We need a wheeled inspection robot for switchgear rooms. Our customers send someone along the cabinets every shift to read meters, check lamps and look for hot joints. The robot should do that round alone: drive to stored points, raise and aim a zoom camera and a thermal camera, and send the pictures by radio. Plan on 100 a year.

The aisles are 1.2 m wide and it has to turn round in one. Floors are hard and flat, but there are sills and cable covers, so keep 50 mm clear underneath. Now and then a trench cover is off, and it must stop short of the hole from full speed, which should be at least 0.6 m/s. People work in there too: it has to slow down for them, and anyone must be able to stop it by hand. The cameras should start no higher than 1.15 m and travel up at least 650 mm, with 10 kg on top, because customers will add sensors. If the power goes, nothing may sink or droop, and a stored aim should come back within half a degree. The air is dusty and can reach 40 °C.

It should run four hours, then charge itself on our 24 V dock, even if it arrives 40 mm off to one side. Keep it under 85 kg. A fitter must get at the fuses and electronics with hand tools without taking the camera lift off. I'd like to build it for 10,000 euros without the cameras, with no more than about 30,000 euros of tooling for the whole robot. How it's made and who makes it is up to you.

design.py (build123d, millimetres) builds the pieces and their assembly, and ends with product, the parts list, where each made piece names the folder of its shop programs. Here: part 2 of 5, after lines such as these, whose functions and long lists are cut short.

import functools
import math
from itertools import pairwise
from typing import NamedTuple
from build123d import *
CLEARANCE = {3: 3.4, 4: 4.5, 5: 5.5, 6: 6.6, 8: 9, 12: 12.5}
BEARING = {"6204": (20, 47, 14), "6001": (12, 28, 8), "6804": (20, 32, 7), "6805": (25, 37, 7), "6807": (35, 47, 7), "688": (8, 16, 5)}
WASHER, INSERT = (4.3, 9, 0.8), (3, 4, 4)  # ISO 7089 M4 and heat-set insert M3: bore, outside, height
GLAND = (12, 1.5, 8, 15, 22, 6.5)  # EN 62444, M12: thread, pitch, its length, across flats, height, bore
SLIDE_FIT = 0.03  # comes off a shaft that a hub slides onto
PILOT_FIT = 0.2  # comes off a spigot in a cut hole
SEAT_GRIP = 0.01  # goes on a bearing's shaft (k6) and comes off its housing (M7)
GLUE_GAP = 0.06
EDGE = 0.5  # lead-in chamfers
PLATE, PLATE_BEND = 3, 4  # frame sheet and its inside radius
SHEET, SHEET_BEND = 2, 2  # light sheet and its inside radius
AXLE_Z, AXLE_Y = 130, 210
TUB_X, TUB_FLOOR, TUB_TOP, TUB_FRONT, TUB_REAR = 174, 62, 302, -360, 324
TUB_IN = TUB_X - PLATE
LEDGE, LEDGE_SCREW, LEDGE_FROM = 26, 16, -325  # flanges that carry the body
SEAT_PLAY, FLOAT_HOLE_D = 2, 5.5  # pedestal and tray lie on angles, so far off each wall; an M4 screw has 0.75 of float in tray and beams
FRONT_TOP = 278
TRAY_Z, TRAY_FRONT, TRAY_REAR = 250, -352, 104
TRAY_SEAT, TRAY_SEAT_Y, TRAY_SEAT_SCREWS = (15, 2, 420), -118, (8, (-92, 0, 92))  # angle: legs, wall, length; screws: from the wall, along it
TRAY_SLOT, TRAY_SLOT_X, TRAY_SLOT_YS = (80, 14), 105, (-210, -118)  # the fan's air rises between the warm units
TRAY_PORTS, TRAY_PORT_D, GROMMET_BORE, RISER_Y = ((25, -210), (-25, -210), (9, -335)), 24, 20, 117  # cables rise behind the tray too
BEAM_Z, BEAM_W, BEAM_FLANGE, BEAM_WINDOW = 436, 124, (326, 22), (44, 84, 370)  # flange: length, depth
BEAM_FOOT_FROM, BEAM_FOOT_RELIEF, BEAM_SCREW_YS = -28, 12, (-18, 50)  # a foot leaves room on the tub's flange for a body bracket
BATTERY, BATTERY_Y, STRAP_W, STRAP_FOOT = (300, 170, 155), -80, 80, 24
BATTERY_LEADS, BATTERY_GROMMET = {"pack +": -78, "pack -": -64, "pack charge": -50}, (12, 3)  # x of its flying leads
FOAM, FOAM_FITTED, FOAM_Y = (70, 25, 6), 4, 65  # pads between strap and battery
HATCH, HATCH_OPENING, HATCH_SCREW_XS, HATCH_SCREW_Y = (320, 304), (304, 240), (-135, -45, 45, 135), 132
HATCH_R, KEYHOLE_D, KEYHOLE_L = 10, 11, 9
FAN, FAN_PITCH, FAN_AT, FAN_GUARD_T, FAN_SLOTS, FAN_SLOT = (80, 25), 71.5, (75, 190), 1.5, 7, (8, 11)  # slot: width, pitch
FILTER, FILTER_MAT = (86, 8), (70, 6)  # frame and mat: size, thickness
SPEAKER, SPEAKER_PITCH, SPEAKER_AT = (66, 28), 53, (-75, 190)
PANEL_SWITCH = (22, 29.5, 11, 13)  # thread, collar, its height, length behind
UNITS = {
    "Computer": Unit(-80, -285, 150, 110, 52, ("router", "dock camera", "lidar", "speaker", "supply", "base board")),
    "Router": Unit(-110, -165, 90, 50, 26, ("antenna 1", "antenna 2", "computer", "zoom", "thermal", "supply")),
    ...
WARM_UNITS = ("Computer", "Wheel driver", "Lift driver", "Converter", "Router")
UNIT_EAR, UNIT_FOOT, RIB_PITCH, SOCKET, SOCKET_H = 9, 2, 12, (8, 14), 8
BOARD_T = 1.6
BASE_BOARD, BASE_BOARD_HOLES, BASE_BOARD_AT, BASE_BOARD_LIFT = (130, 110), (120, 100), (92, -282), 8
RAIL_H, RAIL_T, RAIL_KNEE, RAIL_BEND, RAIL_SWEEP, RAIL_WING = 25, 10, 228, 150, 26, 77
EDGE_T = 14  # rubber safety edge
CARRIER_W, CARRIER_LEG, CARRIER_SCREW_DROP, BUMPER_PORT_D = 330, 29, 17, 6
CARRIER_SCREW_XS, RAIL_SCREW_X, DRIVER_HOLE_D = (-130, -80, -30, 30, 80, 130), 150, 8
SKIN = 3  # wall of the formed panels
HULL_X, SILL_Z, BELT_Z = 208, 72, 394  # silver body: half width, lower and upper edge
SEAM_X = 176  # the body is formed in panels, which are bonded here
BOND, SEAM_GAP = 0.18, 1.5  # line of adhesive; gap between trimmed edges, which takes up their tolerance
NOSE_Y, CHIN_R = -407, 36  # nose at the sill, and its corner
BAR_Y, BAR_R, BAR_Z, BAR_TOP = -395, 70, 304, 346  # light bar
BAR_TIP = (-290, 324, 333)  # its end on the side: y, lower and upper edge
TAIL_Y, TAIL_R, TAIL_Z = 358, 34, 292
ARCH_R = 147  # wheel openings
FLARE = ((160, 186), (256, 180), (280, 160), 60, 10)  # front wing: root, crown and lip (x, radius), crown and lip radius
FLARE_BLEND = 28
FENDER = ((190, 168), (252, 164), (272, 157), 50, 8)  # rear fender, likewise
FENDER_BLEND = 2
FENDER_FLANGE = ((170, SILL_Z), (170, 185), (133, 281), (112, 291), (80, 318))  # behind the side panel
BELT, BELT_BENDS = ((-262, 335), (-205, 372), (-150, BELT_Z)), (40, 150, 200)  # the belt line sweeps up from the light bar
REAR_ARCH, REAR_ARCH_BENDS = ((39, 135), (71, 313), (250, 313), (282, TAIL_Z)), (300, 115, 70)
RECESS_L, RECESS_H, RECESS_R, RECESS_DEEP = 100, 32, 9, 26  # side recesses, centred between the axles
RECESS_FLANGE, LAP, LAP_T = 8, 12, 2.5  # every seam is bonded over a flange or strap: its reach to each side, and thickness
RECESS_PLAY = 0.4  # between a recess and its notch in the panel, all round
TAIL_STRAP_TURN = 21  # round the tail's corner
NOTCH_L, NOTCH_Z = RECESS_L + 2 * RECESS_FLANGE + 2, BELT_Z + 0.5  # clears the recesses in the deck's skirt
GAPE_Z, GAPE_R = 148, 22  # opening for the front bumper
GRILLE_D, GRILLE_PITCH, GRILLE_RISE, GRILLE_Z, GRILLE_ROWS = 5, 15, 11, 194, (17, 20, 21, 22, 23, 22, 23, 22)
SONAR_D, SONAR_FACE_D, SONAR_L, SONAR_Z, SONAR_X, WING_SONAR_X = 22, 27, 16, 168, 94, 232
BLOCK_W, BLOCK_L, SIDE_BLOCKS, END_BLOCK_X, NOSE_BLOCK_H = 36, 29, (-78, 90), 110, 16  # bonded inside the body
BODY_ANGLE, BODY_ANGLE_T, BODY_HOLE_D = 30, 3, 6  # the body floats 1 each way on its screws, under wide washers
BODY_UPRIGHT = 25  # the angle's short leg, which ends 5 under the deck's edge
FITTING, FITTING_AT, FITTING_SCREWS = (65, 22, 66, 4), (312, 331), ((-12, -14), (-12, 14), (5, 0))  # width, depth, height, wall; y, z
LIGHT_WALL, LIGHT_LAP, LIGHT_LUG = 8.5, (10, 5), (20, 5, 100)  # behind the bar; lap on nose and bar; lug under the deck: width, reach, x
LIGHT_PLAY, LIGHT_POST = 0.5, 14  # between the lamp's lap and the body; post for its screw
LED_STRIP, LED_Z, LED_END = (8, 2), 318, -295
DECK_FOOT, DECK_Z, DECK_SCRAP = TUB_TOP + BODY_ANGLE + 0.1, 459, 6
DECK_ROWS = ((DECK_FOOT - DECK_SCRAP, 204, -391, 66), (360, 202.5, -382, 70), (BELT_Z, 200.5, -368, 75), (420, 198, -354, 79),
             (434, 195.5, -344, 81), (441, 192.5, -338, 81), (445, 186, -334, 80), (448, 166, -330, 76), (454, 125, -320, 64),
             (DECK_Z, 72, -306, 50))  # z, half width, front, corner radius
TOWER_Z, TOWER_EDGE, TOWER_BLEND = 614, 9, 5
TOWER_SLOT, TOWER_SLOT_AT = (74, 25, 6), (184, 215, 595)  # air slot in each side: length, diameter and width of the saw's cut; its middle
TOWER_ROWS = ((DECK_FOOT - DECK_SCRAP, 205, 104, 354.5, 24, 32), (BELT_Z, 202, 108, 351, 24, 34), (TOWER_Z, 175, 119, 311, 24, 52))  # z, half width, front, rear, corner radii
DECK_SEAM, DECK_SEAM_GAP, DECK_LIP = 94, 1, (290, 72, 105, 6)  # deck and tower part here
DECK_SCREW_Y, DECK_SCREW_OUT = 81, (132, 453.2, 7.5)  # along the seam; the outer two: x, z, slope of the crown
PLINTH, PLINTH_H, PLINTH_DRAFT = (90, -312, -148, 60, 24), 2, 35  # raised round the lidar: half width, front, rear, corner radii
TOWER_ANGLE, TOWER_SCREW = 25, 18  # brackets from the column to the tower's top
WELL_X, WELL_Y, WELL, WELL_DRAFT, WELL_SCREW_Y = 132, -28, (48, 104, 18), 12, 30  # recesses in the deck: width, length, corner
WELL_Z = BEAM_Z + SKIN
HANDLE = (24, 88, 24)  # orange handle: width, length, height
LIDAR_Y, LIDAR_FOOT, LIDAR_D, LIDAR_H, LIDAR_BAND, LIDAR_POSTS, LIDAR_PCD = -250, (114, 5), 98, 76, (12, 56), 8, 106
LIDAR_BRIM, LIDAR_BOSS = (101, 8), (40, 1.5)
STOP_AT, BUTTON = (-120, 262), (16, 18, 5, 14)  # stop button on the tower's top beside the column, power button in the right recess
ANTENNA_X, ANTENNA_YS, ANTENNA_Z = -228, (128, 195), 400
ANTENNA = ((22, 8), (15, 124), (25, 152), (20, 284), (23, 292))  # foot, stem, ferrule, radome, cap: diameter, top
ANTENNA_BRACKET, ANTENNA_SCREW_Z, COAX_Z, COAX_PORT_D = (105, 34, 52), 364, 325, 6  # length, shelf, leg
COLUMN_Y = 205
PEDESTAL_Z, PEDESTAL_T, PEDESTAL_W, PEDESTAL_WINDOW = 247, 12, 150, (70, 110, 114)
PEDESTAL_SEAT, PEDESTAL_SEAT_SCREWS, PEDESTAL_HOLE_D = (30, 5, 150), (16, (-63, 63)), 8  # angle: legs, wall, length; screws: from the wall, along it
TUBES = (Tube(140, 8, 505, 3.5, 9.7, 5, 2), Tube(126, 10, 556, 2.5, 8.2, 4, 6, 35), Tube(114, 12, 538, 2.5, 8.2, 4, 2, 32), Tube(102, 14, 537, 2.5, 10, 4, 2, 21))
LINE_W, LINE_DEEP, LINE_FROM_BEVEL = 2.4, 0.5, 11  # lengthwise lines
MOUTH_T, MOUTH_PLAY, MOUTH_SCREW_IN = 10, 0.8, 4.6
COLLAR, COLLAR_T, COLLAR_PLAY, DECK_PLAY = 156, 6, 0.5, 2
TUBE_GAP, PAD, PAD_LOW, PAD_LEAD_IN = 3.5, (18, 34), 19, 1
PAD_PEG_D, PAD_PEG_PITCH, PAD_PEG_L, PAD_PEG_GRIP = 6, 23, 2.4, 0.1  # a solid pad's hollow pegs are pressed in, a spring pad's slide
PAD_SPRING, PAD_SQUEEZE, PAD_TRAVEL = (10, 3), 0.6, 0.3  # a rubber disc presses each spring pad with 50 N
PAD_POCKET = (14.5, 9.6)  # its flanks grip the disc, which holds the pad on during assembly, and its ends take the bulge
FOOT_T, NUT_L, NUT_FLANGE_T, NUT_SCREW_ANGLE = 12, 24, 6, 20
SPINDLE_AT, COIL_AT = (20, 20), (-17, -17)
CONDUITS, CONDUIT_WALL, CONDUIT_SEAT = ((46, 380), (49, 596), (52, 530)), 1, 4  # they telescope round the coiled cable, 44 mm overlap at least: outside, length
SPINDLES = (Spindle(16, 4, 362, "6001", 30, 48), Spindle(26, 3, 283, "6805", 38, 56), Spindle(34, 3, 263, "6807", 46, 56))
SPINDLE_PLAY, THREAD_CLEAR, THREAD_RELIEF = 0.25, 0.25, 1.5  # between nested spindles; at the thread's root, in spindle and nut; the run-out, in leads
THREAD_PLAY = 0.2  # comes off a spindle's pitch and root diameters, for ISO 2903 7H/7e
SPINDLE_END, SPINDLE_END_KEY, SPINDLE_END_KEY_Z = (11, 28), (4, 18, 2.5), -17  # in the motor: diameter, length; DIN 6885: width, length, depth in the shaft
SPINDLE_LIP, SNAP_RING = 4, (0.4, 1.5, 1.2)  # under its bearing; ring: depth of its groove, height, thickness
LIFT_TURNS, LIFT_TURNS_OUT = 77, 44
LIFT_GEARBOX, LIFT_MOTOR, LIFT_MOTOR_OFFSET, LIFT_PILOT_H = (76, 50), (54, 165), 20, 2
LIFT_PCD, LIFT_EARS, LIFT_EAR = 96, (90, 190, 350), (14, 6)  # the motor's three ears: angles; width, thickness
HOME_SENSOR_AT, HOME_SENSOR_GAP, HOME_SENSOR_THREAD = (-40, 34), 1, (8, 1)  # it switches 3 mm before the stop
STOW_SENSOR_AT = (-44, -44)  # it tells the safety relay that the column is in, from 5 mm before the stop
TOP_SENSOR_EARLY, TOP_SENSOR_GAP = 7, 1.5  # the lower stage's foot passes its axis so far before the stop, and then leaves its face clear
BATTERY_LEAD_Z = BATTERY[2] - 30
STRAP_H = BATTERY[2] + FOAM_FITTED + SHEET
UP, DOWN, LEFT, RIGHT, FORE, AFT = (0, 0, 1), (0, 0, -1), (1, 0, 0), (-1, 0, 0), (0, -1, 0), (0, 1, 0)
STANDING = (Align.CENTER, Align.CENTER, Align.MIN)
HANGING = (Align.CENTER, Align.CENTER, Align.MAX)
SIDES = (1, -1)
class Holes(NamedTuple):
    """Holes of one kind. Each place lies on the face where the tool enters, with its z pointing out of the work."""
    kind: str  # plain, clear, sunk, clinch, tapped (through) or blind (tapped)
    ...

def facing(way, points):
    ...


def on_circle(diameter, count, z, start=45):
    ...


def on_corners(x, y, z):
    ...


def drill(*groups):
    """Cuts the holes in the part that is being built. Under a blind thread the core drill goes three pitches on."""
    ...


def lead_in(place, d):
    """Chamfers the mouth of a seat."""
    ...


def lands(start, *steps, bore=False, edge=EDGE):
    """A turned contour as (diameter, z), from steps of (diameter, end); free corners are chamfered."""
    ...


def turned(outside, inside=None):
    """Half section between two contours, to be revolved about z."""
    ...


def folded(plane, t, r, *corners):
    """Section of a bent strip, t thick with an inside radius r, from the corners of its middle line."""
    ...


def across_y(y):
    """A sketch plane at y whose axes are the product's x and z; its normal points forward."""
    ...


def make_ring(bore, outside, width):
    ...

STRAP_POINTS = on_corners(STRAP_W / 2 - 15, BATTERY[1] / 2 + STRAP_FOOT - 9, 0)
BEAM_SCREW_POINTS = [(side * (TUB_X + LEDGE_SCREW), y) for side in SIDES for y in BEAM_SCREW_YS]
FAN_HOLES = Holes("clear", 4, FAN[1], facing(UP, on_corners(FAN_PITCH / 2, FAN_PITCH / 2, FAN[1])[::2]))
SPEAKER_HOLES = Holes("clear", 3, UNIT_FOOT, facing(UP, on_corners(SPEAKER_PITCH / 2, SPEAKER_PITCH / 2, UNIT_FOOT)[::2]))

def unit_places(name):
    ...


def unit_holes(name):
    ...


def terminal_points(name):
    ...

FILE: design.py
def make_unit(name):
    """A bought electrical unit: its case on a foot with two ears, cooling ribs, and a row of keyed sockets on top."""
    width, length, height = UNITS[name][2:5]
    with BuildPart() as unit:
        Box(width, length, height, align=STANDING)
        fillet(unit.edges().filter_by(Axis.Z), 3)
        Box(width - 6, length + 2 * UNIT_EAR, UNIT_FOOT, align=STANDING)
        with Locations(*terminal_points(name).values()):
            Box(*SOCKET, SOCKET_H, align=HANGING)
        if name in WARM_UNITS:
            with Locations((0, 0, height)), GridLocations(RIB_PITCH, length / 2 + 10, int(width // RIB_PITCH), 2):
                Box(5, length / 2 - 18, 3, align=HANGING, mode=Mode.SUBTRACT)
        drill(unit_holes(name))
    return unit.part


BASE_BOARD_PLACE = Pos(*BASE_BOARD_AT, TRAY_Z + BASE_BOARD_LIFT)
BASE_BOARD_SCREWS = Holes("plain", 3.2, BOARD_T, facing(UP, on_corners(BASE_BOARD_HOLES[0] / 2, BASE_BOARD_HOLES[1] / 2, BOARD_T)))
UNIT_SCREWS = [unit * place for name in UNITS for unit in unit_places(name) for place in unit_holes(name).places]
BOARD_FEET = [BASE_BOARD_PLACE * place * Pos(0, 0, -BOARD_T - BASE_BOARD_LIFT) for place in BASE_BOARD_SCREWS.places]
TRAY_HOLES = (Holes("plain", FLOAT_HOLE_D, PLATE, facing(UP, [(side * (TUB_IN - TRAY_SEAT_SCREWS[0]), TRAY_SEAT_Y + y, TRAY_Z) for side in SIDES for y in TRAY_SEAT_SCREWS[1]])),
              Holes("plain", TRAY_PORT_D, PLATE, facing(UP, [(x, y, TRAY_Z) for x, y in TRAY_PORTS])),
              Holes("tapped", 3, PLATE, [place * Pos(0, 0, -UNIT_FOOT) for place in UNIT_SCREWS] + BOARD_FEET))


def make_tray():
    with BuildPart() as tray:
        with BuildSketch(Plane.XY.offset(TRAY_Z)):
            with Locations((0, TRAY_FRONT)):
                RectangleRounded(2 * (TUB_IN - SEAT_PLAY), TRAY_REAR - TRAY_FRONT, 5, align=(Align.CENTER, Align.MIN))
            with Locations(*[(side * TRAY_SLOT_X, y) for side in SIDES for y in TRAY_SLOT_YS]):
                SlotOverall(*TRAY_SLOT, mode=Mode.SUBTRACT)
        extrude(amount=-PLATE)
        with BuildSketch(Plane.XY.offset(TRAY_Z)):  # the fan's air reaches the undersides of the warm units
            for name in WARM_UNITS:
                with Locations(*[(place.position.X, place.position.Y) for place in unit_places(name)]):
                    RectangleRounded(UNITS[name].width - 24, UNITS[name].length - 24, 10)
            with Locations(BASE_BOARD_AT):
                RectangleRounded(BASE_BOARD[0] - 30, BASE_BOARD[1] - 30, 10)
        extrude(amount=-PLATE, mode=Mode.SUBTRACT)
        drill(*TRAY_HOLES)
    return tray.part


def make_base_board():
    with BuildPart() as board:
        Box(*BASE_BOARD, BOARD_T, align=STANDING)
        drill(BASE_BOARD_SCREWS)
    return board.part


BEAM_HOLES = {
    "feet": Holes("plain", FLOAT_HOLE_D, SHEET, facing(UP, [(x, y, TUB_TOP + SHEET) for x, y in BEAM_SCREW_POINTS])),
    "wells": Holes("clinch", 4, SHEET, facing(DOWN, [(a * WELL_X, b * WELL_SCREW_Y, BEAM_Z - SHEET) for a in SIDES for b in SIDES])),
    "lidar": Holes("clear", 3, SHEET, facing(DOWN, on_circle(LIDAR_PCD, 4, BEAM_Z - SHEET, start=0))),
    "button": Holes("plain", BUTTON[0] + 0.3, SHEET, facing(UP, [(-WELL_X, 0, BEAM_Z)])),
    "port": Holes("plain", TRAY_PORT_D, SHEET, facing(UP, [(0, 0, BEAM_Z)])),
}


def make_deck_beam():
    """A channel on two legs, whose feet stand on the tub's flanges. One carries the lidar, the other the deck's recesses."""
    x, y, z = TUB_IN - SHEET / 2, BEAM_W / 2 + SHEET_BEND + SHEET / 2, BEAM_Z - SHEET / 2
    half = [(TUB_X + LEDGE, TUB_TOP + SHEET / 2), (x, TUB_TOP + SHEET / 2), (x, z)]
    length, depth = BEAM_FLANGE
    with BuildPart() as beam:
        extrude(folded(across_y(BEAM_W / 2), SHEET, SHEET_BEND, *half, *[(-a, b) for a, b in half[::-1]]), BEAM_W, dir=FORE)
        with BuildSketch(Plane.YZ):
            add(folded(Plane.XY, SHEET, SHEET_BEND, (y, BEAM_Z - depth), (y, z), (-y, z), (-y, BEAM_Z - depth)))
            with Locations((0, z)):
                Rectangle(BEAM_W, depth, mode=Mode.SUBTRACT)
        extrude(amount=length / 2, both=True)
        with BuildSketch(Plane.YZ):
            with Locations((0, BEAM_WINDOW[2])):
                RectangleRounded(*BEAM_WINDOW[:2], 15)
            with Locations((BEAM_FOOT_FROM, TUB_TOP + BEAM_FOOT_RELIEF)):
                RectangleRounded(BEAM_W, BEAM_W, 5, align=(Align.MAX, Align.MAX))
        extrude(amount=HULL_X, both=True, mode=Mode.SUBTRACT)
        drill(*BEAM_HOLES.values())
    return beam.part


def make_battery():
    with BuildPart() as pack:
        Box(*BATTERY, align=STANDING)
        fillet(pack.edges().filter_by(Axis.X), 4)
        with Locations(*facing(AFT, [(x, BATTERY[1] / 2, BATTERY_LEAD_Z) for x in BATTERY_LEADS.values()])):
            Cylinder(BATTERY_GROMMET[0] / 2, BATTERY_GROMMET[1], align=STANDING)
    return pack.part


STRAP_HOLES = Holes("clear", 5, SHEET, facing(UP, [(x, y, SHEET) for x, y, _ in STRAP_POINTS]))


def make_battery_strap():
    y = BATTERY[1] / 2 + SHEET / 2 + 0.3
    half = [(BATTERY[1] / 2 + STRAP_FOOT, SHEET / 2), (y, SHEET / 2), (y, STRAP_H - SHEET / 2)]
    with BuildPart() as strap:
        extrude(folded(Plane.YZ, SHEET, SHEET_BEND, *half, *[(-a, z) for a, z in half[::-1]]), STRAP_W / 2, both=True)
        drill(STRAP_HOLES)
    return strap.part


HATCH_HOLES = (Holes("clear", 5, SHEET, facing(DOWN, [(x, side * HATCH_SCREW_Y, -SHEET) for side in SIDES for x in HATCH_SCREW_XS])),
               Holes("clinch", 5, SHEET, facing(DOWN, [(x, y, -SHEET) for x, y, _ in STRAP_POINTS])))


def make_battery_hatch():
    """With the robot on blocks and the battery unplugged on the tray, the battery comes down on it through the floor.
    It hangs by keyholes on its four loosened corner screws until both hands slide it forward."""
    with BuildPart() as hatch:
        with BuildSketch():
            RectangleRounded(*HATCH, HATCH_R)
            with GridLocations(2 * HATCH_SCREW_XS[-1], 2 * HATCH_SCREW_Y, 2, 2):
                Rectangle(CLEARANCE[5], KEYHOLE_L, align=(Align.CENTER, Align.MIN), mode=Mode.SUBTRACT)
                with Locations((0, KEYHOLE_L)):
                    Circle(KEYHOLE_D / 2, mode=Mode.SUBTRACT)
        extrude(amount=-SHEET)
        drill(*HATCH_HOLES)
    return hatch.part


def make_foam_pad():
    with BuildPart() as pad:
        Box(*FOAM, align=HANGING)
    return pad.part


def make_fan():
    size, thick = FAN
    with BuildPart() as fan:
        with BuildSketch():
            RectangleRounded(size, size, 4)
            Circle(size / 2 - 2, mode=Mode.SUBTRACT)
        extrude(amount=thick)
        Cylinder(size / 5, thick, align=STANDING)
        with Locations((0, 0, thick / 2)), PolarLocations(size / 3, 7):
            Box(size / 3, 1.5, thick - 6, rotation=(50, 0, 0))
        drill(FAN_HOLES)
    return fan.part


def make_fan_guard():
    with BuildPart() as guard:
        with BuildSketch():
            RectangleRounded(FAN[0], FAN[0], 4)
            for r in (38, 29, 20, 11):
                Circle(r, mode=Mode.SUBTRACT)
                Circle(r - 7)
            with PolarLocations(0, 2, 45, 180):
                Rectangle(FAN[0], 2)
            with Locations(*[(place.position.X, place.position.Y) for place in FAN_HOLES.places]):
                Circle(FAN_HOLES.d / 2, mode=Mode.SUBTRACT)
        extrude(amount=FAN_GUARD_T)
    return guard.part


def make_fan_filter():
    """On the fan's inlet. Its mat is drawn out toward the left wheel well for washing; frame and mat are drawn as one"""
    (size, thick), (mat, mat_t) = FILTER, FILTER_MAT
    with BuildPart() as frame:
        with BuildSketch():
            RectangleRounded(size, size, 4)
            with GridLocations(size, size, 2, 2):
                RectangleRounded(26, 26, 5, mode=Mode.SUBTRACT)  # clears the fan's nuts
        extrude(amount=thick)
        with Locations((0, 0, mat_t)):
            Cylinder(mat / 2, thick, align=STANDING, mode=Mode.SUBTRACT)
    return frame.part


def make_grommet(t, hole_d=TRAY_PORT_D, bore=GROMMET_BORE, lip=2.5):
    """For a port in a sheet t thick, which lies under z = 0."""
    with BuildPart() as grommet:
        outside = lands(-t - 2, (hole_d + 2 * lip, -t), (hole_d, 0), (hole_d + 2 * lip, 2))
        revolve(turned(outside, lands(-t - 2, (bore, 2), bore=True)), Axis.Z)
    return grommet.part


def make_speaker():
    size, deep = SPEAKER
    with BuildPart() as speaker:
        with BuildSketch():
            RectangleRounded(size, size, 6)
        extrude(amount=UNIT_FOOT)
        revolve(turned([(size - 6, UNIT_FOOT), (size / 2, deep / 2), (size / 2 + 8, deep / 2), (size / 2 + 8, deep)]), Axis.Z)
        Cone(size / 2 - 5, 8, deep / 3, align=STANDING, mode=Mode.SUBTRACT)
        drill(SPEAKER_HOLES)
    return speaker.part


def make_panel_body(d, collar_d, collar_h, behind):
    """Threaded body of a panel switch; its collar seats on z = 0."""
    with BuildPart() as body:
        revolve(turned(lands(-behind, (d, 0), (collar_d, collar_h))), Axis.Z)
    return body.part


def make_contact_block(width, length, deep):
    with BuildPart() as block:
        Box(width, length, deep, align=HANGING)
        fillet(block.edges().filter_by(Axis.Z), 2)
    return block.part


def make_stop_button():
    with BuildPart() as button:
        add(make_panel_body(*PANEL_SWITCH))
        revolve(turned(lands(PANEL_SWITCH[2], (18, 20), (40, 39), edge=0)), Axis.Z)
        fillet(button.edges().group_by(Axis.Z)[-1], 9)
    return button.part


def make_main_switch():
    with BuildPart() as switch:
        add(make_panel_body(*PANEL_SWITCH))
        with Locations((0, 0, PANEL_SWITCH[2])):
            Box(40, 9, 18, align=STANDING)
        fillet(switch.edges().group_by(Axis.Z)[-1], 3)
    return switch.part


def make_key_switch():
    with BuildPart() as switch:
        add(make_panel_body(*PANEL_SWITCH))
        with Locations((0, 0, PANEL_SWITCH[2])):
            Box(8, 2, 10, align=HANGING, mode=Mode.SUBTRACT)
    return switch.part


# ================================================================ bumpers; y = 0 is the bulkhead or the rail's back, z = 0 the rail's top
def carrier_holes(reach):
    """For the rail's nuts, the screws into the tub, their driver, and the edge's lead."""
    z = -CARRIER_SCREW_DROP
    return (Holes("clinch", 5, PLATE, facing(AFT, [(side * RAIL_SCREW_X, PLATE - reach, z) for side in SIDES])),
            Holes("clear", 5, PLATE, facing(FORE, [(x, -PLATE, z) for x in CARRIER_SCREW_XS])),
            Holes("plain", DRIVER_HOLE_D, PLATE, facing(FORE, [(x, -reach, z) for x in CARRIER_SCREW_XS])),
            Holes("plain", BUMPER_PORT_D, reach, facing(AFT, [(0, 0, z)])))


def make_bumper_carrier(reach):
    near, far, top = -PLATE / 2, PLATE / 2 - reach, -PLATE / 2
    with BuildPart() as carrier:
        extrude(folded(Plane.YZ, PLATE, PLATE_BEND, (near, -CARRIER_LEG), (near, top), (far, top), (far, -CARRIER_LEG)), CARRIER_W / 2, both=True)
        drill(*carrier_holes(reach))
    return carrier.part


def make_lead_sleeve(reach):
    """Shields a safety edge's lead from the tub to the rail."""
    with BuildPart() as sleeve:
        with BuildSketch(across_y(PLATE + 2)):
            with Locations((0, -CARRIER_SCREW_DROP)):
                Circle(BUMPER_PORT_D / 2 - GLUE_GAP)
                Circle(BUMPER_PORT_D / 2 - 0.8, mode=Mode.SUBTRACT)
        extrude(amount=PLATE + reach + RAIL_T + 1.5)
    return sleeve.part


def bumper_plan(t, out, longer=0):
    """A strip t thick that lies out in front of the rail's back, with its ends swept back."""
    sweep = math.radians(RAIL_SWEEP)
    middle = out + t / 2
    knee, wing = RAIL_KNEE + middle * math.tan(sweep / 2), RAIL_WING + middle * math.tan(sweep / 2) + longer
    half = [(knee + wing * math.cos(sweep), wing * math.sin(sweep) - middle), (knee, -middle)]
    return folded(Plane.XY, t, RAIL_BEND + out, *half, *[(-x, y) for x, y in half[::-1]])


RAIL_HOLES = (Holes("sunk", 5, RAIL_T, facing(FORE, [(side * RAIL_SCREW_X, -RAIL_T, -CARRIER_SCREW_DROP) for side in SIDES])),
              Holes("plain", BUMPER_PORT_D, RAIL_T, facing(FORE, [(0, -RAIL_T, -CARRIER_SCREW_DROP)])))


def make_bumper_rail():
    with BuildPart() as rail:
        extrude(bumper_plan(RAIL_T, 0), RAIL_H, dir=DOWN)
        drill(*RAIL_HOLES)
    return rail.part


def make_safety_edge():
    with BuildPart() as edge:
        extrude(bumper_plan(EDGE_T, RAIL_T, longer=5), RAIL_H, dir=DOWN)
        ends = edge.faces().sort_by(Axis.X)
        fillet([e for face in (ends[0], ends[-1]) for e in face.edges().filter_by(Axis.Z, reverse=True)], RAIL_H / 2 - 1)
        fillet(edge.edges().filter_by(Axis.X).group_by(Axis.Y)[0], 7)
    return edge.part


# ================================================================ body shell, in the product's coordinates
def plan(z, half, front, rear, front_r, rear_r):
    """A level section with round corners."""
    with BuildSketch(Plane.XY.offset(z)) as section:
        with Locations((0, (front + rear) / 2)):
            Rectangle(2 * half, rear - front)
        fillet(section.vertices().group_by(Axis.Y)[0], front_r)
        fillet(section.vertices().group_by(Axis.Y)[-1], rear_r)
    return section.sketch


def ruled(sections):
    """A straight loft whose flat sides are true planes."""
    faces = Solid.make_loft([section.wire() for section in sections], ruled=True).faces()
    return Solid(Shell([Face(face.outer_wire()) if face.is_planar else face for face in faces])).fix()


def up_the_nose(z, at_sill, at_bar):
    return at_sill + (at_bar - at_sill) * (z - SILL_Z) / (BAR_Z - SILL_Z)


def wing(profile, y, inset, low):
    """A mudguard about the axle at y: half a turn of its profile, with straight legs down to low."""
    root, crown, lip, crown_r, lip_r = profile
    with BuildPart() as guard:
        with BuildSketch(Plane((0, y, AXLE_Z))) as section:
            Polygon(lip, crown, root, *[(x, -r) for x, r in (root, crown, lip)], align=None)
            fillet(section.vertices().group_by(Axis.X)[1], crown_r)
            fillet(section.vertices().group_by(Axis.X)[-1], lip_r)
            if inset:
                offset(amount=-inset, kind=Kind.INTERSECTION)
            split(bisect_by=Plane.XZ, keep=Keep.BOTTOM)
        revolve(axis=Axis((0, y, AXLE_Z), LEFT), revolution_arc=180)
        extrude(guard.faces().filter_by(Plane.XY), AXLE_Z - low, dir=DOWN)
    return guard.part


@functools.cache
def hull(inset=0, winged=True):
    """The silver body as a solid that runs past its trim lines, with the left front wing blended in."""
    low, high = SILL_Z - 10, BELT_Z + 10
    with BuildPart() as body:
        add(ruled([plan(z, HULL_X - inset, up_the_nose(z, NOSE_Y, BAR_Y) + inset, TAIL_Y - inset, up_the_nose(z, CHIN_R, BAR_R) - inset, TAIL_R - inset) for z in (low, high)]))
        if winged:
            add(wing(FLARE, -AXLE_Y, inset, low))
            fillet([e for e in body.edges(Select.NEW) if e.center().Z > low + 1 and e.center().X > SEAM_X], FLARE_BLEND + inset)
    return body.part


def wheel_opening(y):
    """Round over the axle at y, and open below; in y and z."""
    with BuildSketch() as opening:
        with Locations((y, AXLE_Z)):
            Circle(ARCH_R)
            Rectangle(2 * ARCH_R, ARCH_R + 10, align=(Align.CENTER, Align.MAX))
    return opening.sketch


def recess_outline(more=0):
    with BuildSketch() as notch:
        with Locations((0, BELT_Z)):
            Rectangle(RECESS_L + 2 * more, RECESS_H + more, align=(Align.CENTER, Align.MAX))
        fillet(notch.vertices().group_by(Axis.Y)[0], RECESS_R + more)
    return notch.sketch


def side_outline():
    """Trim line of a side panel."""
    front, rear, (tip_y, tip_low, tip_top) = NOSE_Y - 10, TAIL_Y + 10, BAR_TIP
    foot = (REAR_ARCH[0][0], SILL_Z)
    with BuildSketch(Plane.YZ.offset(SEAM_X)) as trim:
        with BuildLine():
            Polyline((tip_y, tip_top), (tip_y, tip_low), (BAR_Y + BAR_R, BAR_Z), (front, BAR_Z), (front, SILL_Z), foot)
            FilletPolyline(foot, *REAR_ARCH, radius=REAR_ARCH_BENDS)
            Polyline(REAR_ARCH[-1], (rear, TAIL_Z), (rear, BELT_Z), (0, BELT_Z))
            FilletPolyline((tip_y, tip_top), *BELT, (0, BELT_Z), radius=BELT_BENDS)
        make_face()
        add([wheel_opening(-AXLE_Y), recess_outline()], mode=Mode.SUBTRACT)
    return trim.sketch


def wing_sonar(side):
    """Square to the front wing's skin."""
    (root_x, root_r), (crown_x, crown_r) = FLARE[:2]
    slope = (root_r - crown_r) / (crown_x - root_x)
    r = root_r - slope * (WING_SONAR_X - root_x)
    rise = math.asin((SONAR_Z - AXLE_Z) / r)
    return facing((side * slope, -math.cos(rise), math.sin(rise)), [(side * WING_SONAR_X, -AXLE_Y - r * math.cos(rise), SONAR_Z)])[0]


NOSE_NORMAL = (0, SILL_Z - BAR_Z, BAR_Y - NOSE_Y)
NOSE_FACE = Plane((0, up_the_nose(0, NOSE_Y, BAR_Y), 0), x_dir=LEFT, z_dir=NOSE_NORMAL)
NOSE_SONARS = Holes("plain", SONAR_D, SKIN + 2, facing(NOSE_NORMAL, [(side * SONAR_X, up_the_nose(SONAR_Z, NOSE_Y, BAR_Y), SONAR_Z) for side in SIDES]))
GRILLE_POINTS = [(GRILLE_PITCH * (k - (count - 1) / 2), GRILLE_Z + row * GRILLE_RISE) for row, count in enumerate(GRILLE_ROWS) for k in range(count)]
ANTENNA_MID = sum(ANTENNA_YS) / 2
ANTENNA_SCREWS = Holes("sunk", 3, SKIN, facing(LEFT, [(SKIN - HULL_X, y, ANTENNA_SCREW_Z) for y in (ANTENNA_YS[0] - 10, ANTENNA_MID, ANTENNA_YS[1] + 10)]))


def side_holes(side):
    fitting = Holes("sunk", 3, SKIN, facing((-side, 0, 0), [(side * (HULL_X - SKIN), FITTING_AT[0] + y, FITTING_AT[1] + z) for y, z in FITTING_SCREWS]))
    sonar = Holes("plain", SONAR_D, SKIN + 2, [wing_sonar(side)])
    coax = Holes("plain", COAX_PORT_D, SKIN, facing(RIGHT, [(-HULL_X, y, COAX_Z) for y in ANTENNA_YS]))
    return (fitting, sonar) if side > 0 else (fitting, sonar, ANTENNA_SCREWS, coax)


@functools.cache
def side_skin():
    with BuildPart() as skin:
        extrude(side_outline(), 2 * (FLARE[2][0] - SEAM_X), dir=LEFT)
        add(hull(), mode=Mode.INTERSECT)
        add(hull(SKIN), mode=Mode.SUBTRACT)
    return skin.part


def make_side_panel(side):
    with BuildPart() as panel:
        add(side_skin())
        if side < 0:
            mirror(about=Plane.YZ, mode=Mode.REPLACE)
        drill(*side_holes(side))
    return panel.part


def gape_outline():
    """The opening for the front bumper, on the nose's face."""
    with BuildSketch() as gape:
        with Locations((0, GAPE_Z)):
            RectangleRounded(2 * (SEAM_X - SEAM_GAP) - 8, 4 * GAPE_R, GAPE_R, align=(Align.CENTER, Align.MAX))
    return gape.sketch


def nose_skin(left, width):
    """A stretch of the nose's skin, from x = left toward the right."""
    with BuildPart() as skin:
        with BuildSketch(across_y(BAR_Y + BAR_R)):
            with Locations((left, BAR_Z - BOND / 2)):
                Rectangle(width, BAR_Z - GAPE_Z + GAPE_R, align=(Align.MAX, Align.MAX))
        extrude(amount=2 * BAR_R)
        add(hull(0, False), mode=Mode.INTERSECT)
        add(hull(SKIN, False), mode=Mode.SUBTRACT)
    return skin.part


def make_seam_filler(side):
    """Adhesive that fills the seam over its strap. It is sanded flush, and the body is painted whole afterwards"""
    with BuildPart() as filler:
        add(nose_skin(SEAM_X - BOND / 2, SEAM_GAP - BOND))
        if side < 0:
            mirror(about=Plane.YZ, mode=Mode.REPLACE)
    return filler.part


def make_nose():
    with BuildPart() as nose:
        add(nose_skin(SEAM_X - SEAM_GAP, 2 * (SEAM_X - SEAM_GAP)))
        with BuildSketch(NOSE_FACE):
            add(gape_outline())
            with Locations(*GRILLE_POINTS):
                Circle(GRILLE_D / 2)
        extrude(amount=BAR_R, both=True, mode=Mode.SUBTRACT)
        drill(NOSE_SONARS)
    return nose.part


def make_tail_panel():
    with BuildPart() as tail:
        with BuildSketch(across_y(TAIL_Y)):
            with Locations((0, TAIL_Z)):
                Rectangle(2 * (SEAM_X - SEAM_GAP), BELT_Z - TAIL_Z, align=(Align.CENTER, Align.MIN))
        extrude(amount=SKIN)
    return tail.part

def make_light_bar():
    tip_y, tip_low, tip_top = BAR_TIP
    x, y = HULL_X - SKIN / 2, BAR_Y + SKIN / 2
    with BuildPart() as bar:
        extrude(folded(Plane.XY.offset(BAR_Z), SKIN, BAR_R - SKIN, (x, tip_y), (x, y), (-x, y), (-x, tip_y)), BAR_TOP - BAR_Z, dir=UP)
        with BuildSketch(Plane.YZ):
            Polygon((BAR_Y + BAR_R, BAR_Z), (tip_y, BAR_Z), (tip_y, tip_low), align=None)
            Polygon((BAR_Y + BAR_R, BAR_TOP), (tip_y, tip_top), (tip_y, BAR_TOP), align=None)
        extrude(amount=HULL_X + 1, both=True, mode=Mode.SUBTRACT)
    return bar.part


def behind_bar(z, inset, t, end):
    """A strip t thick that follows the light bar, so far behind its inner face."""
    x, y = HULL_X - SKIN - inset - t / 2, BAR_Y + SKIN + inset + t / 2
    return folded(Plane.XY.offset(z), t, BAR_R - SKIN - inset - t, (x, end), (x, y), (-x, y), (-x, end))


def make_nose_strap(side):
    """Bonded behind the nose's edge; it is the joggle on which the side panel lies flush"""
    with BuildPart() as strap:
        with Locations((SEAM_X, BAR_Y, GAPE_Z + 2)):
            Box(2 * LAP, 2 * BAR_R, BAR_Z - LIGHT_LAP[0] - GAPE_Z - 4, align=STANDING)
        add(hull(SKIN + BOND / 2, False), mode=Mode.INTERSECT)
        add(hull(SKIN + BOND / 2 + LAP_T, False), mode=Mode.SUBTRACT)
        chamfer(strap.edges().sort_by(SortBy.LENGTH)[-4:], 1)
        if side < 0:
            mirror(about=Plane.YZ, mode=Mode.REPLACE)
    return strap.part


def make_light_carrier(side):
    """A white reflector that holds the LED tape off the bar. It laps the seam under the bar, and its lug carries the deck.
    Both carriers, the tape and the bar make one lamp, which stands on the nose blocks and lifts out when their two screws are drawn"""
    (under, over), (lug_w, lug_reach, lug_x), inset = LIGHT_LAP, LIGHT_LUG, SKIN + BOND / 2
    low, knee, top, back = BAR_Z - under, BAR_Z + over, TUB_TOP + BODY_ANGLE, LIGHT_WALL + LAP_T
    section_plane = Plane.YZ.shift_origin((0, BAR_Y + inset, 0))
    with BuildPart() as carrier:
        with BuildLine():
            FilletPolyline((EDGE, BAR_Y + inset), (HULL_X - inset, BAR_Y + inset), (HULL_X - inset, BAR_TIP[0]), radius=BAR_R - inset)
        with BuildSketch(section_plane.offset(EDGE)):
            Polygon((LIGHT_PLAY, low), (LAP_T, low), (LAP_T, knee - 1), (back, knee + LIGHT_WALL - 1), (back, top), (LIGHT_WALL, top), (LIGHT_WALL, knee + LIGHT_WALL), (0, knee),
                    (0, BAR_Z), (LIGHT_PLAY, BAR_Z), align=None)
        sweep()
        with BuildSketch(section_plane.offset(lug_x)):
            Polygon((LIGHT_WALL, top - lug_reach - 1), (LIGHT_WALL, top), (LIGHT_WALL - lug_reach, top), (LIGHT_WALL - lug_reach, top - 1), align=None)
        extrude(amount=lug_w / 2, both=True)
        with BuildSketch(Plane.XY.offset(low)):
            with Locations(screw := (END_BLOCK_X, TUB_FRONT - LEDGE_SCREW)):
                RectangleRounded(LIGHT_POST + 4, LIGHT_POST, 2)
        extrude(amount=top - low)
        with Locations((*screw, top)):
            Hole(BODY_HOLE_D / 2, top - low)
        if side < 0:
            mirror(about=Plane.YZ, mode=Mode.REPLACE)
    return carrier.part


def make_tail_strap():
    """Bonded outside over a seam of the tail, about its middle height"""
    with BuildPart() as strap:
        r, y, turn = TAIL_R + (BOND + LAP_T) / 2, TAIL_Y + (BOND + LAP_T) / 2, math.radians(TAIL_STRAP_TURN)
        leg = r * math.tan(turn / 2)
        knee = HULL_X - TAIL_R + leg
        end = (knee + (leg + 2) * math.cos(turn), y - (leg + 2) * math.sin(turn))
        extrude(folded(Plane.XY, LAP_T, TAIL_R + BOND / 2, (SEAM_X - LAP, y), (knee, y), end), (BELT_Z - TAIL_Z) / 2, both=True)
        fillet(strap.edges().filter_by(Axis.Z).filter_by(lambda edge: abs(edge.center().X - SEAM_X) > LAP - 0.5), 1)
    return strap.part


FENDER_X = HULL_X - 2 * SKIN - BOND  # back of the flange


def fender_outline():
    with BuildSketch(Plane.YZ.offset(FENDER_X)) as trim:
        Polygon(*FENDER_FLANGE, *[(-y, z) for y, z in FENDER_FLANGE[::-1]], align=None)
        add(wheel_opening(0), mode=Mode.SUBTRACT)
    return trim.sketch


def fender_body(inset=0):
    """The fender, blended into a plate that runs past its trim line."""
    face = FENDER_X + SKIN - inset
    with BuildPart() as body:
        with Locations((face, 0, AXLE_Z + 60)):
            Box(20, 500, 380, align=(Align.MAX, Align.CENTER, Align.CENTER))
        add(wing(FENDER, 0, inset, SILL_Z - 10))
        fillet([e for e in body.edges(Select.NEW) if abs(e.center().X - face) < 0.01 and e.center().Z > SILL_Z], FENDER_BLEND + inset)
    return body.part


def make_rear_fender():
    """About its own axle at y = 0; the flange is bonded behind the side panel."""
    with BuildPart() as fender:
        extrude(fender_outline(), ARCH_R, dir=LEFT)
        add(fender_body(), mode=Mode.INTERSECT)
        add(fender_body(SKIN), mode=Mode.SUBTRACT)
    return fender.part


def make_side_recess():
    """A finger recess under the deck's edge; its flange is bonded behind the side panel."""
    with BuildPart() as recess:
        with BuildSketch(Plane.YZ.offset(HULL_X)):
            add(recess_outline(-RECESS_PLAY))
        extrude(amount=-RECESS_DEEP)
        offset(amount=-SKIN, openings=[recess.faces().sort_by(Axis.X)[-1], recess.faces().sort_by(Axis.Z)[-1]], kind=Kind.INTERSECTION)
        with BuildSketch(Plane.YZ.offset(HULL_X - SKIN - BOND / 2)):
            add(recess_outline(RECESS_FLANGE))
            add(recess_outline(-RECESS_PLAY), mode=Mode.SUBTRACT)
        extrude(amount=-LAP_T)
    return recess.part


BLOCK_SEAT = 6  # under the screw's head
NOSE_LEAN = (BAR_Y - NOSE_Y) / (BAR_Z - SILL_Z)
NOSE_BLOCK_FACE = TUB_FRONT - LEDGE_SCREW - up_the_nose(FRONT_TOP, NOSE_Y, BAR_Y) - SKIN
BRACKET_SCREW_X = HULL_X - SKIN - TUB_X - LEDGE_SCREW
BODY_BRACKET_HOLE = Holes("plain", BODY_HOLE_D, BODY_ANGLE_T, facing(UP, [(BRACKET_SCREW_X, 0, BODY_ANGLE_T)]))


def make_nose_block():
    """About its screw. The face toward +x is bonded to the nose, and leans with it"""
    face, height = NOSE_BLOCK_FACE, NOSE_BLOCK_H
    with BuildPart() as block:
        with BuildSketch(across_y(0)):
            Polygon((face - BLOCK_L, 0), (face, 0), (face - NOSE_LEAN * height, height), (face - BLOCK_L, height), align=None)
        extrude(amount=BLOCK_W / 2, both=True)
        Hole(BODY_HOLE_D / 2)
    return block.part


def make_body_bracket():
    """Its upright is bonded to a panel, and stays clear of the deck, which seats on its beam"""
    with BuildPart() as bracket:
        with BuildSketch(across_y(0)):
            Rectangle(BODY_ANGLE, BODY_ANGLE_T, align=(Align.MIN, Align.MIN))
            Rectangle(BODY_ANGLE_T, BODY_UPRIGHT, align=(Align.MIN, Align.MIN))
        extrude(amount=BLOCK_W / 2, both=True)
        drill(BODY_BRACKET_HOLE)
    return bracket.part


FITTING_HOLES = Holes("tapped", 3, FITTING[3], facing(RIGHT, [(0, y, z) for y, z in FITTING_SCREWS]))


def make_side_fitting():
    """A channel that takes an accessory."""
    width, depth, height, wall = FITTING
    with BuildPart() as fitting:
        with BuildSketch():
            Rectangle(depth, width, align=(Align.MIN, Align.CENTER))
            with Locations((wall, 0)):
                Rectangle(depth, width - 2 * wall, align=(Align.MIN, Align.CENTER), mode=Mode.SUBTRACT)
        extrude(amount=height / 2, both=True)
        drill(FITTING_HOLES)
    return fitting.part


ANTENNA_BRACKET_HOLES = (Holes("tapped", 3, PLATE, [place * Pos(0, 0, -SKIN) for place in ANTENNA_SCREWS.places]),
                         Holes("clear", 12, PLATE, facing(UP, [(ANTENNA_X, y, ANTENNA_Z) for y in ANTENNA_YS])))


def make_antenna_bracket():
    length, shelf, leg = ANTENNA_BRACKET
    x, z = -HULL_X - PLATE / 2, ANTENNA_Z - PLATE / 2
    with BuildPart() as bracket:
        extrude(folded(across_y(ANTENNA_MID), PLATE, PLATE_BEND, (x, ANTENNA_Z - leg), (x, z), (-HULL_X - shelf, z)), length / 2, both=True)
        drill(*ANTENNA_BRACKET_HOLES)
    return bracket.part


ANTENNA_STUD = 14


def make_antenna():
    with BuildPart() as antenna:
        revolve(turned(lands(-ANTENNA_STUD, (12, 0), *ANTENNA, edge=1)), Axis.Z)
    return antenna.part


def make_sonar():
    with BuildPart() as sonar:
        revolve(turned(lands(-SONAR_L, (SONAR_D - 0.1, 0), (SONAR_FACE_D, 2.5), edge=0.8)), Axis.Z)
        with Locations((0, 0, 2.5)):
            Cylinder(8, 0.6, align=HANGING, mode=Mode.SUBTRACT)  # the transducer's face
    return sonar.part


LED_INSET = BOND / 2 + LIGHT_WALL - LED_STRIP[1]


def make_led_strip():
    """An unbroken line of light, round both corners to the bar's tips."""
    width, thick = LED_STRIP
    with BuildPart() as strip:
        extrude(behind_bar(LED_Z, LED_INSET, thick, LED_END), width, dir=UP)
    return strip.part


@functools.cache
def deck_body(inset=0):
    """Deck and tower as one solid that runs below its trim line; with inset, the room under the skin."""
    rows = []
    for k, (z, half, front, corner) in enumerate(DECK_ROWS):
        below, above = DECK_ROWS[max(k - 1, 0)], DECK_ROWS[min(k + 1, len(DECK_ROWS) - 1)]
        side, hood = (math.atan2(abs(above[i] - below[i]), above[0] - below[0]) for i in (1, 2))
        drop = inset * (1 if z == DECK_Z else math.sin(side) if k else 0)
        across, along = ((inset - drop * math.sin(lean)) / math.cos(lean) for lean in (side, hood))
        rows.append(plan(z - drop, half - across, front + along, COLUMN_Y, corner - inset, 5))
    with BuildPart() as tower:
        add(ruled([plan(z, half - inset, front + inset, rear - inset, r0 - inset, r1 - inset) for z, half, front, rear, r0, r1 in TOWER_ROWS]))
        if inset:
            split(bisect_by=Plane.XY.offset(TOWER_Z - inset), keep=Keep.BOTTOM)
        fillet(tower.edges().group_by(Axis.Z)[-1], TOWER_EDGE - inset)
    with BuildPart() as wells:
        with BuildSketch(Plane.XY.offset(WELL_Z - inset)):
            with Locations((WELL_X, WELL_Y), (-WELL_X, WELL_Y)):
                grow = inset * math.tan(math.radians(45 - WELL_DRAFT / 2))
                RectangleRounded(WELL[0] + 2 * grow, WELL[1] + 2 * grow, WELL[2] + grow)
        extrude(amount=DECK_Z - BEAM_Z + 5, taper=-WELL_DRAFT)
        fillet(wells.edges().group_by(Axis.Z)[0], 3 + inset)
    with BuildPart() as plinth:
        sunk, lean = 4 * PLINTH_H, math.radians(PLINTH_DRAFT)
        grow = sunk * math.tan(lean) - inset * math.tan(math.pi / 4 - lean / 2)
        half, front, rear, front_r, rear_r = PLINTH
        extrude(plan(DECK_Z + PLINTH_H - inset - sunk, half + grow, front - grow, rear + grow, front_r + grow, rear_r + grow), sunk, taper=PLINTH_DRAFT)
    with BuildPart() as body:
        for part in (rows[:5], rows[4:8], rows[7:]):  # wall, shoulder, crown
            loft(part)
        add(wells.part, mode=Mode.SUBTRACT)
        fillet([e for e in body.edges(Select.NEW) if e.center().Z > WELL_Z + 4 - inset], 5 - inset)
        add(tower.part)
        fillet([e for e in body.edges(Select.NEW) if e.center().Z > DECK_FOOT], TOWER_BLEND + inset)
        add(plinth.part)
    return body.part


SEAM_SCREWS = [Pos(side * DECK_SCREW_OUT[0], DECK_SCREW_Y, DECK_SCREW_OUT[1] if side else DECK_Z) * Rot(0, side * DECK_SCREW_OUT[2], 0) for side in (1, 0, -1)]
DECK_HOLES = {
    "wells": Holes("clear", 4, SKIN + 1, facing(UP, [(a * WELL_X, WELL_Y + b * WELL_SCREW_Y, WELL_Z) for a in SIDES for b in SIDES])),
    "button": Holes("plain", BUTTON[1] + 2, SKIN + 1, facing(UP, [(-WELL_X, WELL_Y, WELL_Z)])),
    "seam": Holes("sunk", 3, SKIN + 1, SEAM_SCREWS),
}
LIP_INSERTS = [place * Pos(0, 0, -SKIN - 2 * BOND) for place in SEAM_SCREWS]
TOWER_BRACKETS = [Rot(0, 0, turn) * Pos(TUBES[0].across / 2, 0, TOWER_Z - SKIN - PEDESTAL_Z) * Rot(180, 0, 0) for turn in (90, 180)]  # on the fixed tube
TOWER_BRACKET_HOLES = (Holes("clear", 4, BODY_ANGLE_T, facing(LEFT, [(BODY_ANGLE_T, side * BLOCK_W / 4, TOWER_SCREW) for side in SIDES])),
                       Holes("tapped", 4, BODY_ANGLE_T, facing(DOWN, [(TOWER_SCREW, 0, 0)])))
TOWER_HOLES = {
    "brackets": Holes("clear", 4, SKIN + 1, [Pos(0, COLUMN_Y, PEDESTAL_Z + SKIN) * place * TOWER_BRACKET_HOLES[1].places[0] for place in TOWER_BRACKETS]),
    "stop": Holes("plain", 22.5, SKIN + 1, facing(UP, [(*STOP_AT, TOWER_Z)])),  # IEC 60947-5-1 panel hole
}
LIDAR_OPENING_D = LIDAR_FOOT[0] + 2


def column_opening():
    with BuildSketch(Plane.XY.offset(TOWER_Z)) as opening:
        with Locations((0, COLUMN_Y)):
            RectangleRounded(TUBES[0].across + 2 * DECK_PLAY, TUBES[0].across + 2 * DECK_PLAY, 8)
    return opening.sketch


def deck_skin(way):
    """The formed shell before (-1) or behind (1) the seam."""
    with BuildPart() as skin:
        add(deck_body())
        add(deck_body(SKIN), mode=Mode.SUBTRACT)
        split(bisect_by=Plane.XY.offset(DECK_FOOT))
        split(bisect_by=across_y(DECK_SEAM + way * DECK_SEAM_GAP / 2), keep=Keep.TOP if way < 0 else Keep.BOTTOM)
    return skin.part


def make_deck():
    """It lifts off over the lidar, and no lead hangs on it."""
    with BuildPart() as deck:
        add(deck_skin(-1))
        with Locations((0, LIDAR_Y, DECK_Z)):
            Cylinder(LIDAR_OPENING_D / 2, 4 * SKIN, mode=Mode.SUBTRACT)
        with Locations((0, 0, NOTCH_Z)):
            Box(2 * HULL_X, NOTCH_L, NOTCH_Z, align=HANGING, mode=Mode.SUBTRACT)
        drill(*DECK_HOLES.values())
    return deck.part


def make_tower():
    x, y, z = TOWER_SLOT_AT
    with BuildPart() as tower:
        add(deck_skin(1))
        extrude(column_opening(), 2 * SKIN, both=True, mode=Mode.SUBTRACT)
        with BuildSketch(Plane.XY.offset(z)):
            with Locations(*[(side * x, y) for side in SIDES]):
                SlotOverall(*TOWER_SLOT[:2], rotation=90)
        extrude(amount=TOWER_SLOT[2] / 2, both=True, mode=Mode.SUBTRACT)
        drill(*TOWER_HOLES.values())
    return tower.part


def make_deck_lip():
    """Bonded under the tower's front edge; the deck is screwed down on it"""
    width, front, rear, thick = DECK_LIP
    with BuildPart() as lip:
        with Locations((0, front, BEAM_Z)):
            Box(width, rear - front, DECK_Z - BEAM_Z, align=(Align.CENTER, Align.MIN, Align.MIN))
        for drop, mode in ((BOND / 2, Mode.INTERSECT), (BOND / 2 + thick, Mode.SUBTRACT)):
            with Locations((0, 0, -drop)):
                add(deck_body(SKIN), mode=mode)
        drill(Holes("plain", INSERT[1], SKIN + 2 * thick, SEAM_SCREWS))
    return lip.part


def make_tower_bracket():
    with BuildPart() as bracket:
        with BuildSketch(across_y(0)):
            Rectangle(TOWER_ANGLE, BODY_ANGLE_T, align=(Align.MIN, Align.MIN))
            Rectangle(BODY_ANGLE_T, TOWER_ANGLE, align=(Align.MIN, Align.MIN))
        extrude(amount=BLOCK_W / 2, both=True)
        drill(*TOWER_BRACKET_HOLES)
    return bracket.part


def make_deck_handle():
    width, length, height = HANDLE
    with BuildPart() as handle:
        with BuildSketch():
            SlotOverall(length, width, rotation=90)
        extrude(amount=height)
        fillet(handle.edges().group_by(Axis.Z)[-1], 7)
        with Locations((0, WELL_SCREW_Y, height), (0, -WELL_SCREW_Y, height)):
            CounterBoreHole(CLEARANCE[4] / 2, 4, height - BLOCK_SEAT)
    return handle.part


LIDAR_HOLES = Holes("clear", 3, LIDAR_FOOT[1] + SKIN, facing(UP, on_circle(LIDAR_PCD, 4, LIDAR_FOOT[1], start=0)))
LIDAR_WINDOW_D = LIDAR_D - 12


def make_lidar_housing():
    low, high = LIDAR_BAND
    with BuildPart() as housing:
        revolve(turned(lands(-SKIN, LIDAR_FOOT, (LIDAR_D, LIDAR_H - LIDAR_BRIM[1]), (LIDAR_BRIM[0], LIDAR_H), edge=1)), Axis.Z)
        Cylinder(LIDAR_BOSS[0] / 2, LIDAR_H + LIDAR_BOSS[1], align=STANDING)
        with BuildSketch(Plane.XY.offset(low)):
            Circle(LIDAR_D)
            with PolarLocations(LIDAR_WINDOW_D / 2, LIDAR_POSTS):
                Rectangle(5.5, 6, align=(Align.MIN, Align.CENTER), mode=Mode.SUBTRACT)
        extrude(amount=high - low, mode=Mode.SUBTRACT)
        drill(LIDAR_HOLES)
    return housing.part


def make_disc(d, t):
    with BuildPart() as disc:
        Cylinder(d / 2, t, align=STANDING)
    return disc.part


# ================================================================ lifting column; each piece about the column's axis or its own
def octagon(across, bevel, z=0):
    with BuildSketch(Plane.XY.offset(z)) as section:
        Rectangle(across, across)
        chamfer(section.vertices(), bevel)
    return section.sketch


def grown(tube, play):
    """The tube's outline with that play all round."""
    return octagon(tube.across + 2 * play, tube.bevel + play * (2 - math.sqrt(2)))


def corner_points(tube, z, inward=None):
    """Screw places behind the four bevels."""
    reach = (tube.across - tube.bevel) / 2 - (inward or tube.corner / 2) / math.sqrt(2)
    return on_corners(reach, reach, z)


def tube_section(tube):
    with BuildSketch() as section:
        add(grown(tube, 0))
        add(octagon(tube.across - 2 * tube.wall, tube.bevel + math.sqrt(2) * tube.corner - 2 * tube.wall), mode=Mode.SUBTRACT)
        with PolarLocations(tube.across / 2, 4), GridLocations(0, (tube.across - 2 * (tube.bevel + LINE_FROM_BEVEL)) / (tube.lines - 1), 1, tube.lines):
            Rectangle(2 * LINE_DEEP, LINE_W, mode=Mode.SUBTRACT)
    return section.sketch


def pad_places(k, sprung):
    """Pads of moving tube k, near its corners: solid ones on two faces, sprung ones on the two opposite. The upper ones meet the mouth ring at full stroke."""
    tube, retracted = TUBES[k], NUT_L + FOOT_T
    upper = TUBES[k - 1].length - retracted - SPINDLES[k - 1].lead * LIFT_TURNS - PAD[1] / 2
    return [Rot(0, 0, turn + 180 * sprung) * Plane.YZ.offset(tube.across / 2).location * Pos(side * tube.pads, z) for turn in (0, 90) for side in SIDES for z in (PAD_LOW, upper)]


TOP_SENSOR_HOLE = Holes("tapped", HOME_SENSOR_THREAD[0], TUBES[0].wall, facing(LEFT, [(TUBES[0].across / 2, 0, NUT_L + SPINDLES[0].lead * LIFT_TURNS - TOP_SENSOR_EARLY)]), HOME_SENSOR_THREAD[1])


def tube_holes(k):
    tube = TUBES[k]
    foot = Holes("blind", tube.screw, 16, facing(DOWN, corner_points(tube, 0)))
    top = Holes("blind", 5, 14, facing(UP, corner_points(tube, tube.length))) if k == 3 else Holes("blind", 3, 8, facing(UP, corner_points(tube, tube.length, MOUTH_SCREW_IN)))
    if k == 0:
        return foot, top, TOP_SENSOR_HOLE, Holes("tapped", 4, tube.wall, [bracket * place * Pos(0, 0, -BODY_ANGLE_T) for bracket in TOWER_BRACKETS for place in TOWER_BRACKET_HOLES[0].places])
    return foot, top, Holes("plain", PAD_PEG_D, tube.wall, [pad * Pos(0, side * PAD_PEG_PITCH / 2) for sprung in (False, True) for pad in pad_places(k, sprung) for side in SIDES])


def make_tube(k):
    with BuildPart() as tube:
        extrude(tube_section(TUBES[k]), TUBES[k].length)
        drill(*tube_holes(k))
    return tube.part


def mouth_holes(k):
    return Holes("sunk", 3, MOUTH_T, facing(UP, corner_points(TUBES[k], MOUTH_T, MOUTH_SCREW_IN)))


def make_mouth_ring(k):
    """On the end of tube k; it closes the gap to the next, and stops that one's upper pads."""
    with BuildPart() as ring:
        with BuildSketch():
            add(grown(TUBES[k], 0))
            add(grown(TUBES[k + 1], MOUTH_PLAY), mode=Mode.SUBTRACT)
        extrude(amount=MOUTH_T)
        drill(mouth_holes(k))
    return ring.part


def make_column_collar():
    with BuildPart() as collar:
        with BuildSketch():
            RectangleRounded(COLLAR, COLLAR, 10)
            add(grown(TUBES[0], COLLAR_PLAY), mode=Mode.SUBTRACT)
        extrude(amount=COLLAR_T)
    return collar.part


def make_guide_pad(sprung):
    """The spring pads hold a tube against its solid pads, so that it has no play. A shim in the mould gives the solid ones
    in steps of 0.1 mm, and each pair of tubes gets the step that its measured gap asks"""
    with BuildPart() as pad:
        with BuildSketch():
            RectangleRounded(*PAD, 3)
        extrude(amount=TUBE_GAP - PAD_TRAVEL * sprung)
        chamfer(pad.edges().group_by(Axis.Z)[-1], PAD_LEAD_IN)
        with GridLocations(0, PAD_PEG_PITCH, 1, 2):
            Cylinder((PAD_PEG_D - PILOT_FIT if sprung else PAD_PEG_D + PAD_PEG_GRIP) / 2, PAD_PEG_L, align=HANGING)
            chamfer(pad.edges().group_by(Axis.Z)[0], 0.3)
            Cylinder(PAD_PEG_D / 2 - 1, PAD_PEG_L, align=HANGING, mode=Mode.SUBTRACT)
        if sprung:
            with BuildSketch():
                SlotOverall(*PAD_POCKET, rotation=90)
            extrude(amount=PAD_SPRING[1] - PAD_SQUEEZE - PAD_TRAVEL, mode=Mode.SUBTRACT)
    return pad.part


def make_conduit(k):
    """The coiled cable slides in these, clear of plates and screws"""
    outside, length = CONDUITS[k]
    return make_ring(outside - 2 * CONDUIT_WALL, outside, length)


def nut_points(spindle, z):
    """Screws of a nut's flange, about the spindle; they leave the corner toward the coiled cable free."""
    return [point for turn in SIDES for point in on_circle(spindle.nut_pcd, 2, z, start=135 + turn * NUT_SCREW_ANGLE)]


def by_spindle(points):
    return [(x + SPINDLE_AT[0], y + SPINDLE_AT[1], z) for x, y, z in points]


def foot_holes(k):
    return (Holes("clear", TUBES[k].screw, FOOT_T, facing(DOWN, corner_points(TUBES[k], -FOOT_T))),
            Holes("tapped", 4, FOOT_T, facing(DOWN, by_spindle(nut_points(SPINDLES[k - 1], -FOOT_T)))))


def lift_seat(k):
    """Diameter and depth of the bore under plate k, for a spindle's bearing and the pilot of the motor or nut below it."""
    _, outside, width = BEARING[SPINDLES[min(k, 2)].bearing]
    return outside, LIFT_PILOT_H + (width if k < 3 else 1)


def cut_lift_seat(k, z):
    outside, depth = lift_seat(k)
    with Locations((*SPINDLE_AT, z)):
        Cylinder((outside - SEAT_GRIP) / 2, depth, align=STANDING, mode=Mode.SUBTRACT)
    lead_in(*facing(DOWN, [(*SPINDLE_AT, z)]), outside)


COIL_PORTS = {1: CONDUITS[1][0] + PILOT_FIT, 2: CONDUITS[1][0] + 3, 3: CONDUITS[2][0] + PILOT_FIT}  # a conduit is bonded in the lower and the upper plate


def make_foot_plate(k):
    """Under moving tube k: the nut below it is centred in the next spindle's bearing seat, and shuts the bearing in"""
    with BuildPart() as plate:
        with BuildSketch():
            add(grown(TUBES[k], 0))
            with Locations(COIL_AT):
                Circle(COIL_PORTS[k] / 2, mode=Mode.SUBTRACT)
            with Locations(SPINDLE_AT):
                Circle(lift_seat(k)[0] / 2 - 3, mode=Mode.SUBTRACT)
        extrude(amount=-FOOT_T)
        cut_lift_seat(k, -FOOT_T)
        drill(*foot_holes(k))
    return plate.part


LIFT_MOTOR_HOLES = Holes("clear", 5, LIFT_EAR[1], facing(DOWN, [on_circle(LIFT_PCD, 1, -LIFT_EAR[1], start=angle)[0] for angle in LIFT_EARS]))
PEDESTAL_HOLES = {
    "seats": Holes("plain", PEDESTAL_HOLE_D, PEDESTAL_T, facing(UP, [(side * (TUB_IN - PEDESTAL_SEAT_SCREWS[0]), y, 0) for side in SIDES for y in PEDESTAL_SEAT_SCREWS[1]])),
    "tube": Holes("clear", 5, PEDESTAL_T, facing(DOWN, corner_points(TUBES[0], -PEDESTAL_T))),
    "motor": Holes("tapped", 5, PEDESTAL_T, [Pos(*SPINDLE_AT, LIFT_EAR[1] - PEDESTAL_T) * place for place in LIFT_MOTOR_HOLES.places]),
    "sensor": Holes("tapped", HOME_SENSOR_THREAD[0], PEDESTAL_T, facing(DOWN, [(*at, -PEDESTAL_T) for at in (HOME_SENSOR_AT, STOW_SENSOR_AT)]), HOME_SENSOR_THREAD[1]),
    "gland": Holes("tapped", GLAND[0], PEDESTAL_T - CONDUIT_SEAT, facing(DOWN, [(*COIL_AT, -PEDESTAL_T)]), GLAND[1]),
}
CONDUIT_SEAT_D = CONDUITS[0][0] + PILOT_FIT


def make_pedestal():
    """The column's bottom plate, which is lowered onto its two seats in the tub"""
    with BuildPart() as plate:
        with BuildSketch():
            RectangleRounded(2 * (TUB_IN - SEAT_PLAY), PEDESTAL_W, 3)
            with GridLocations(2 * PEDESTAL_WINDOW[2], 0, 2, 1):
                RectangleRounded(*PEDESTAL_WINDOW[:2], 15, mode=Mode.SUBTRACT)
            with Locations(SPINDLE_AT):
                Circle(SPINDLES[0].d / 2 + 3, mode=Mode.SUBTRACT)
        extrude(amount=-PEDESTAL_T)
        cut_lift_seat(0, -PEDESTAL_T)
        with Locations(COIL_AT):
            Cylinder(CONDUIT_SEAT_D / 2, CONDUIT_SEAT, align=HANGING, mode=Mode.SUBTRACT)
        drill(*PEDESTAL_HOLES.values())
    return plate.part


def spindle_thread(k):
    """Where the thread of spindle k begins and ends; z = 0 is its bearing's lower face."""
    spindle = SPINDLES[k]
    width = BEARING[spindle.bearing][2]
    return width + 1 + THREAD_RELIEF * spindle.lead, width + spindle.length


def spindle_root(k):
    return SPINDLES[k].d - SPINDLES[k].lead - 2 * THREAD_CLEAR - THREAD_PLAY


def spindle_foot(k):
    """Drive end, lip, bearing seat and shoulder, without the ring's groove."""
    seat, _, width = BEARING[SPINDLES[k].bearing]
    drive_end = [] if k else lands(-SPINDLE_END[1], (SPINDLE_END[0] - SLIDE_FIT, -SPINDLE_LIP))[:2]
    lip = lands(-SPINDLE_LIP, (seat - SLIDE_FIT, -SNAP_RING[2]), (seat + SEAT_GRIP, width))[:-2]
    return [*drive_end, *lip, (seat + SEAT_GRIP, width), (seat + 3, width), (seat + 3, width + 1)]


def spindle_outside(k):
    """Foot, run-out, and the thread, whose tip is chamfered to its root."""
    d, root, (start, top), foot = SPINDLES[k].d, spindle_root(k) - 0.1, spindle_thread(k), spindle_foot(k)
    return [*foot, (root, foot[-1][1]), (root, start), (d, start), (d, top - (d - root) / 2), (root, top)]


def spindle_bore(k):
    return SPINDLES[k - 1].d + 2 * SPINDLE_PLAY
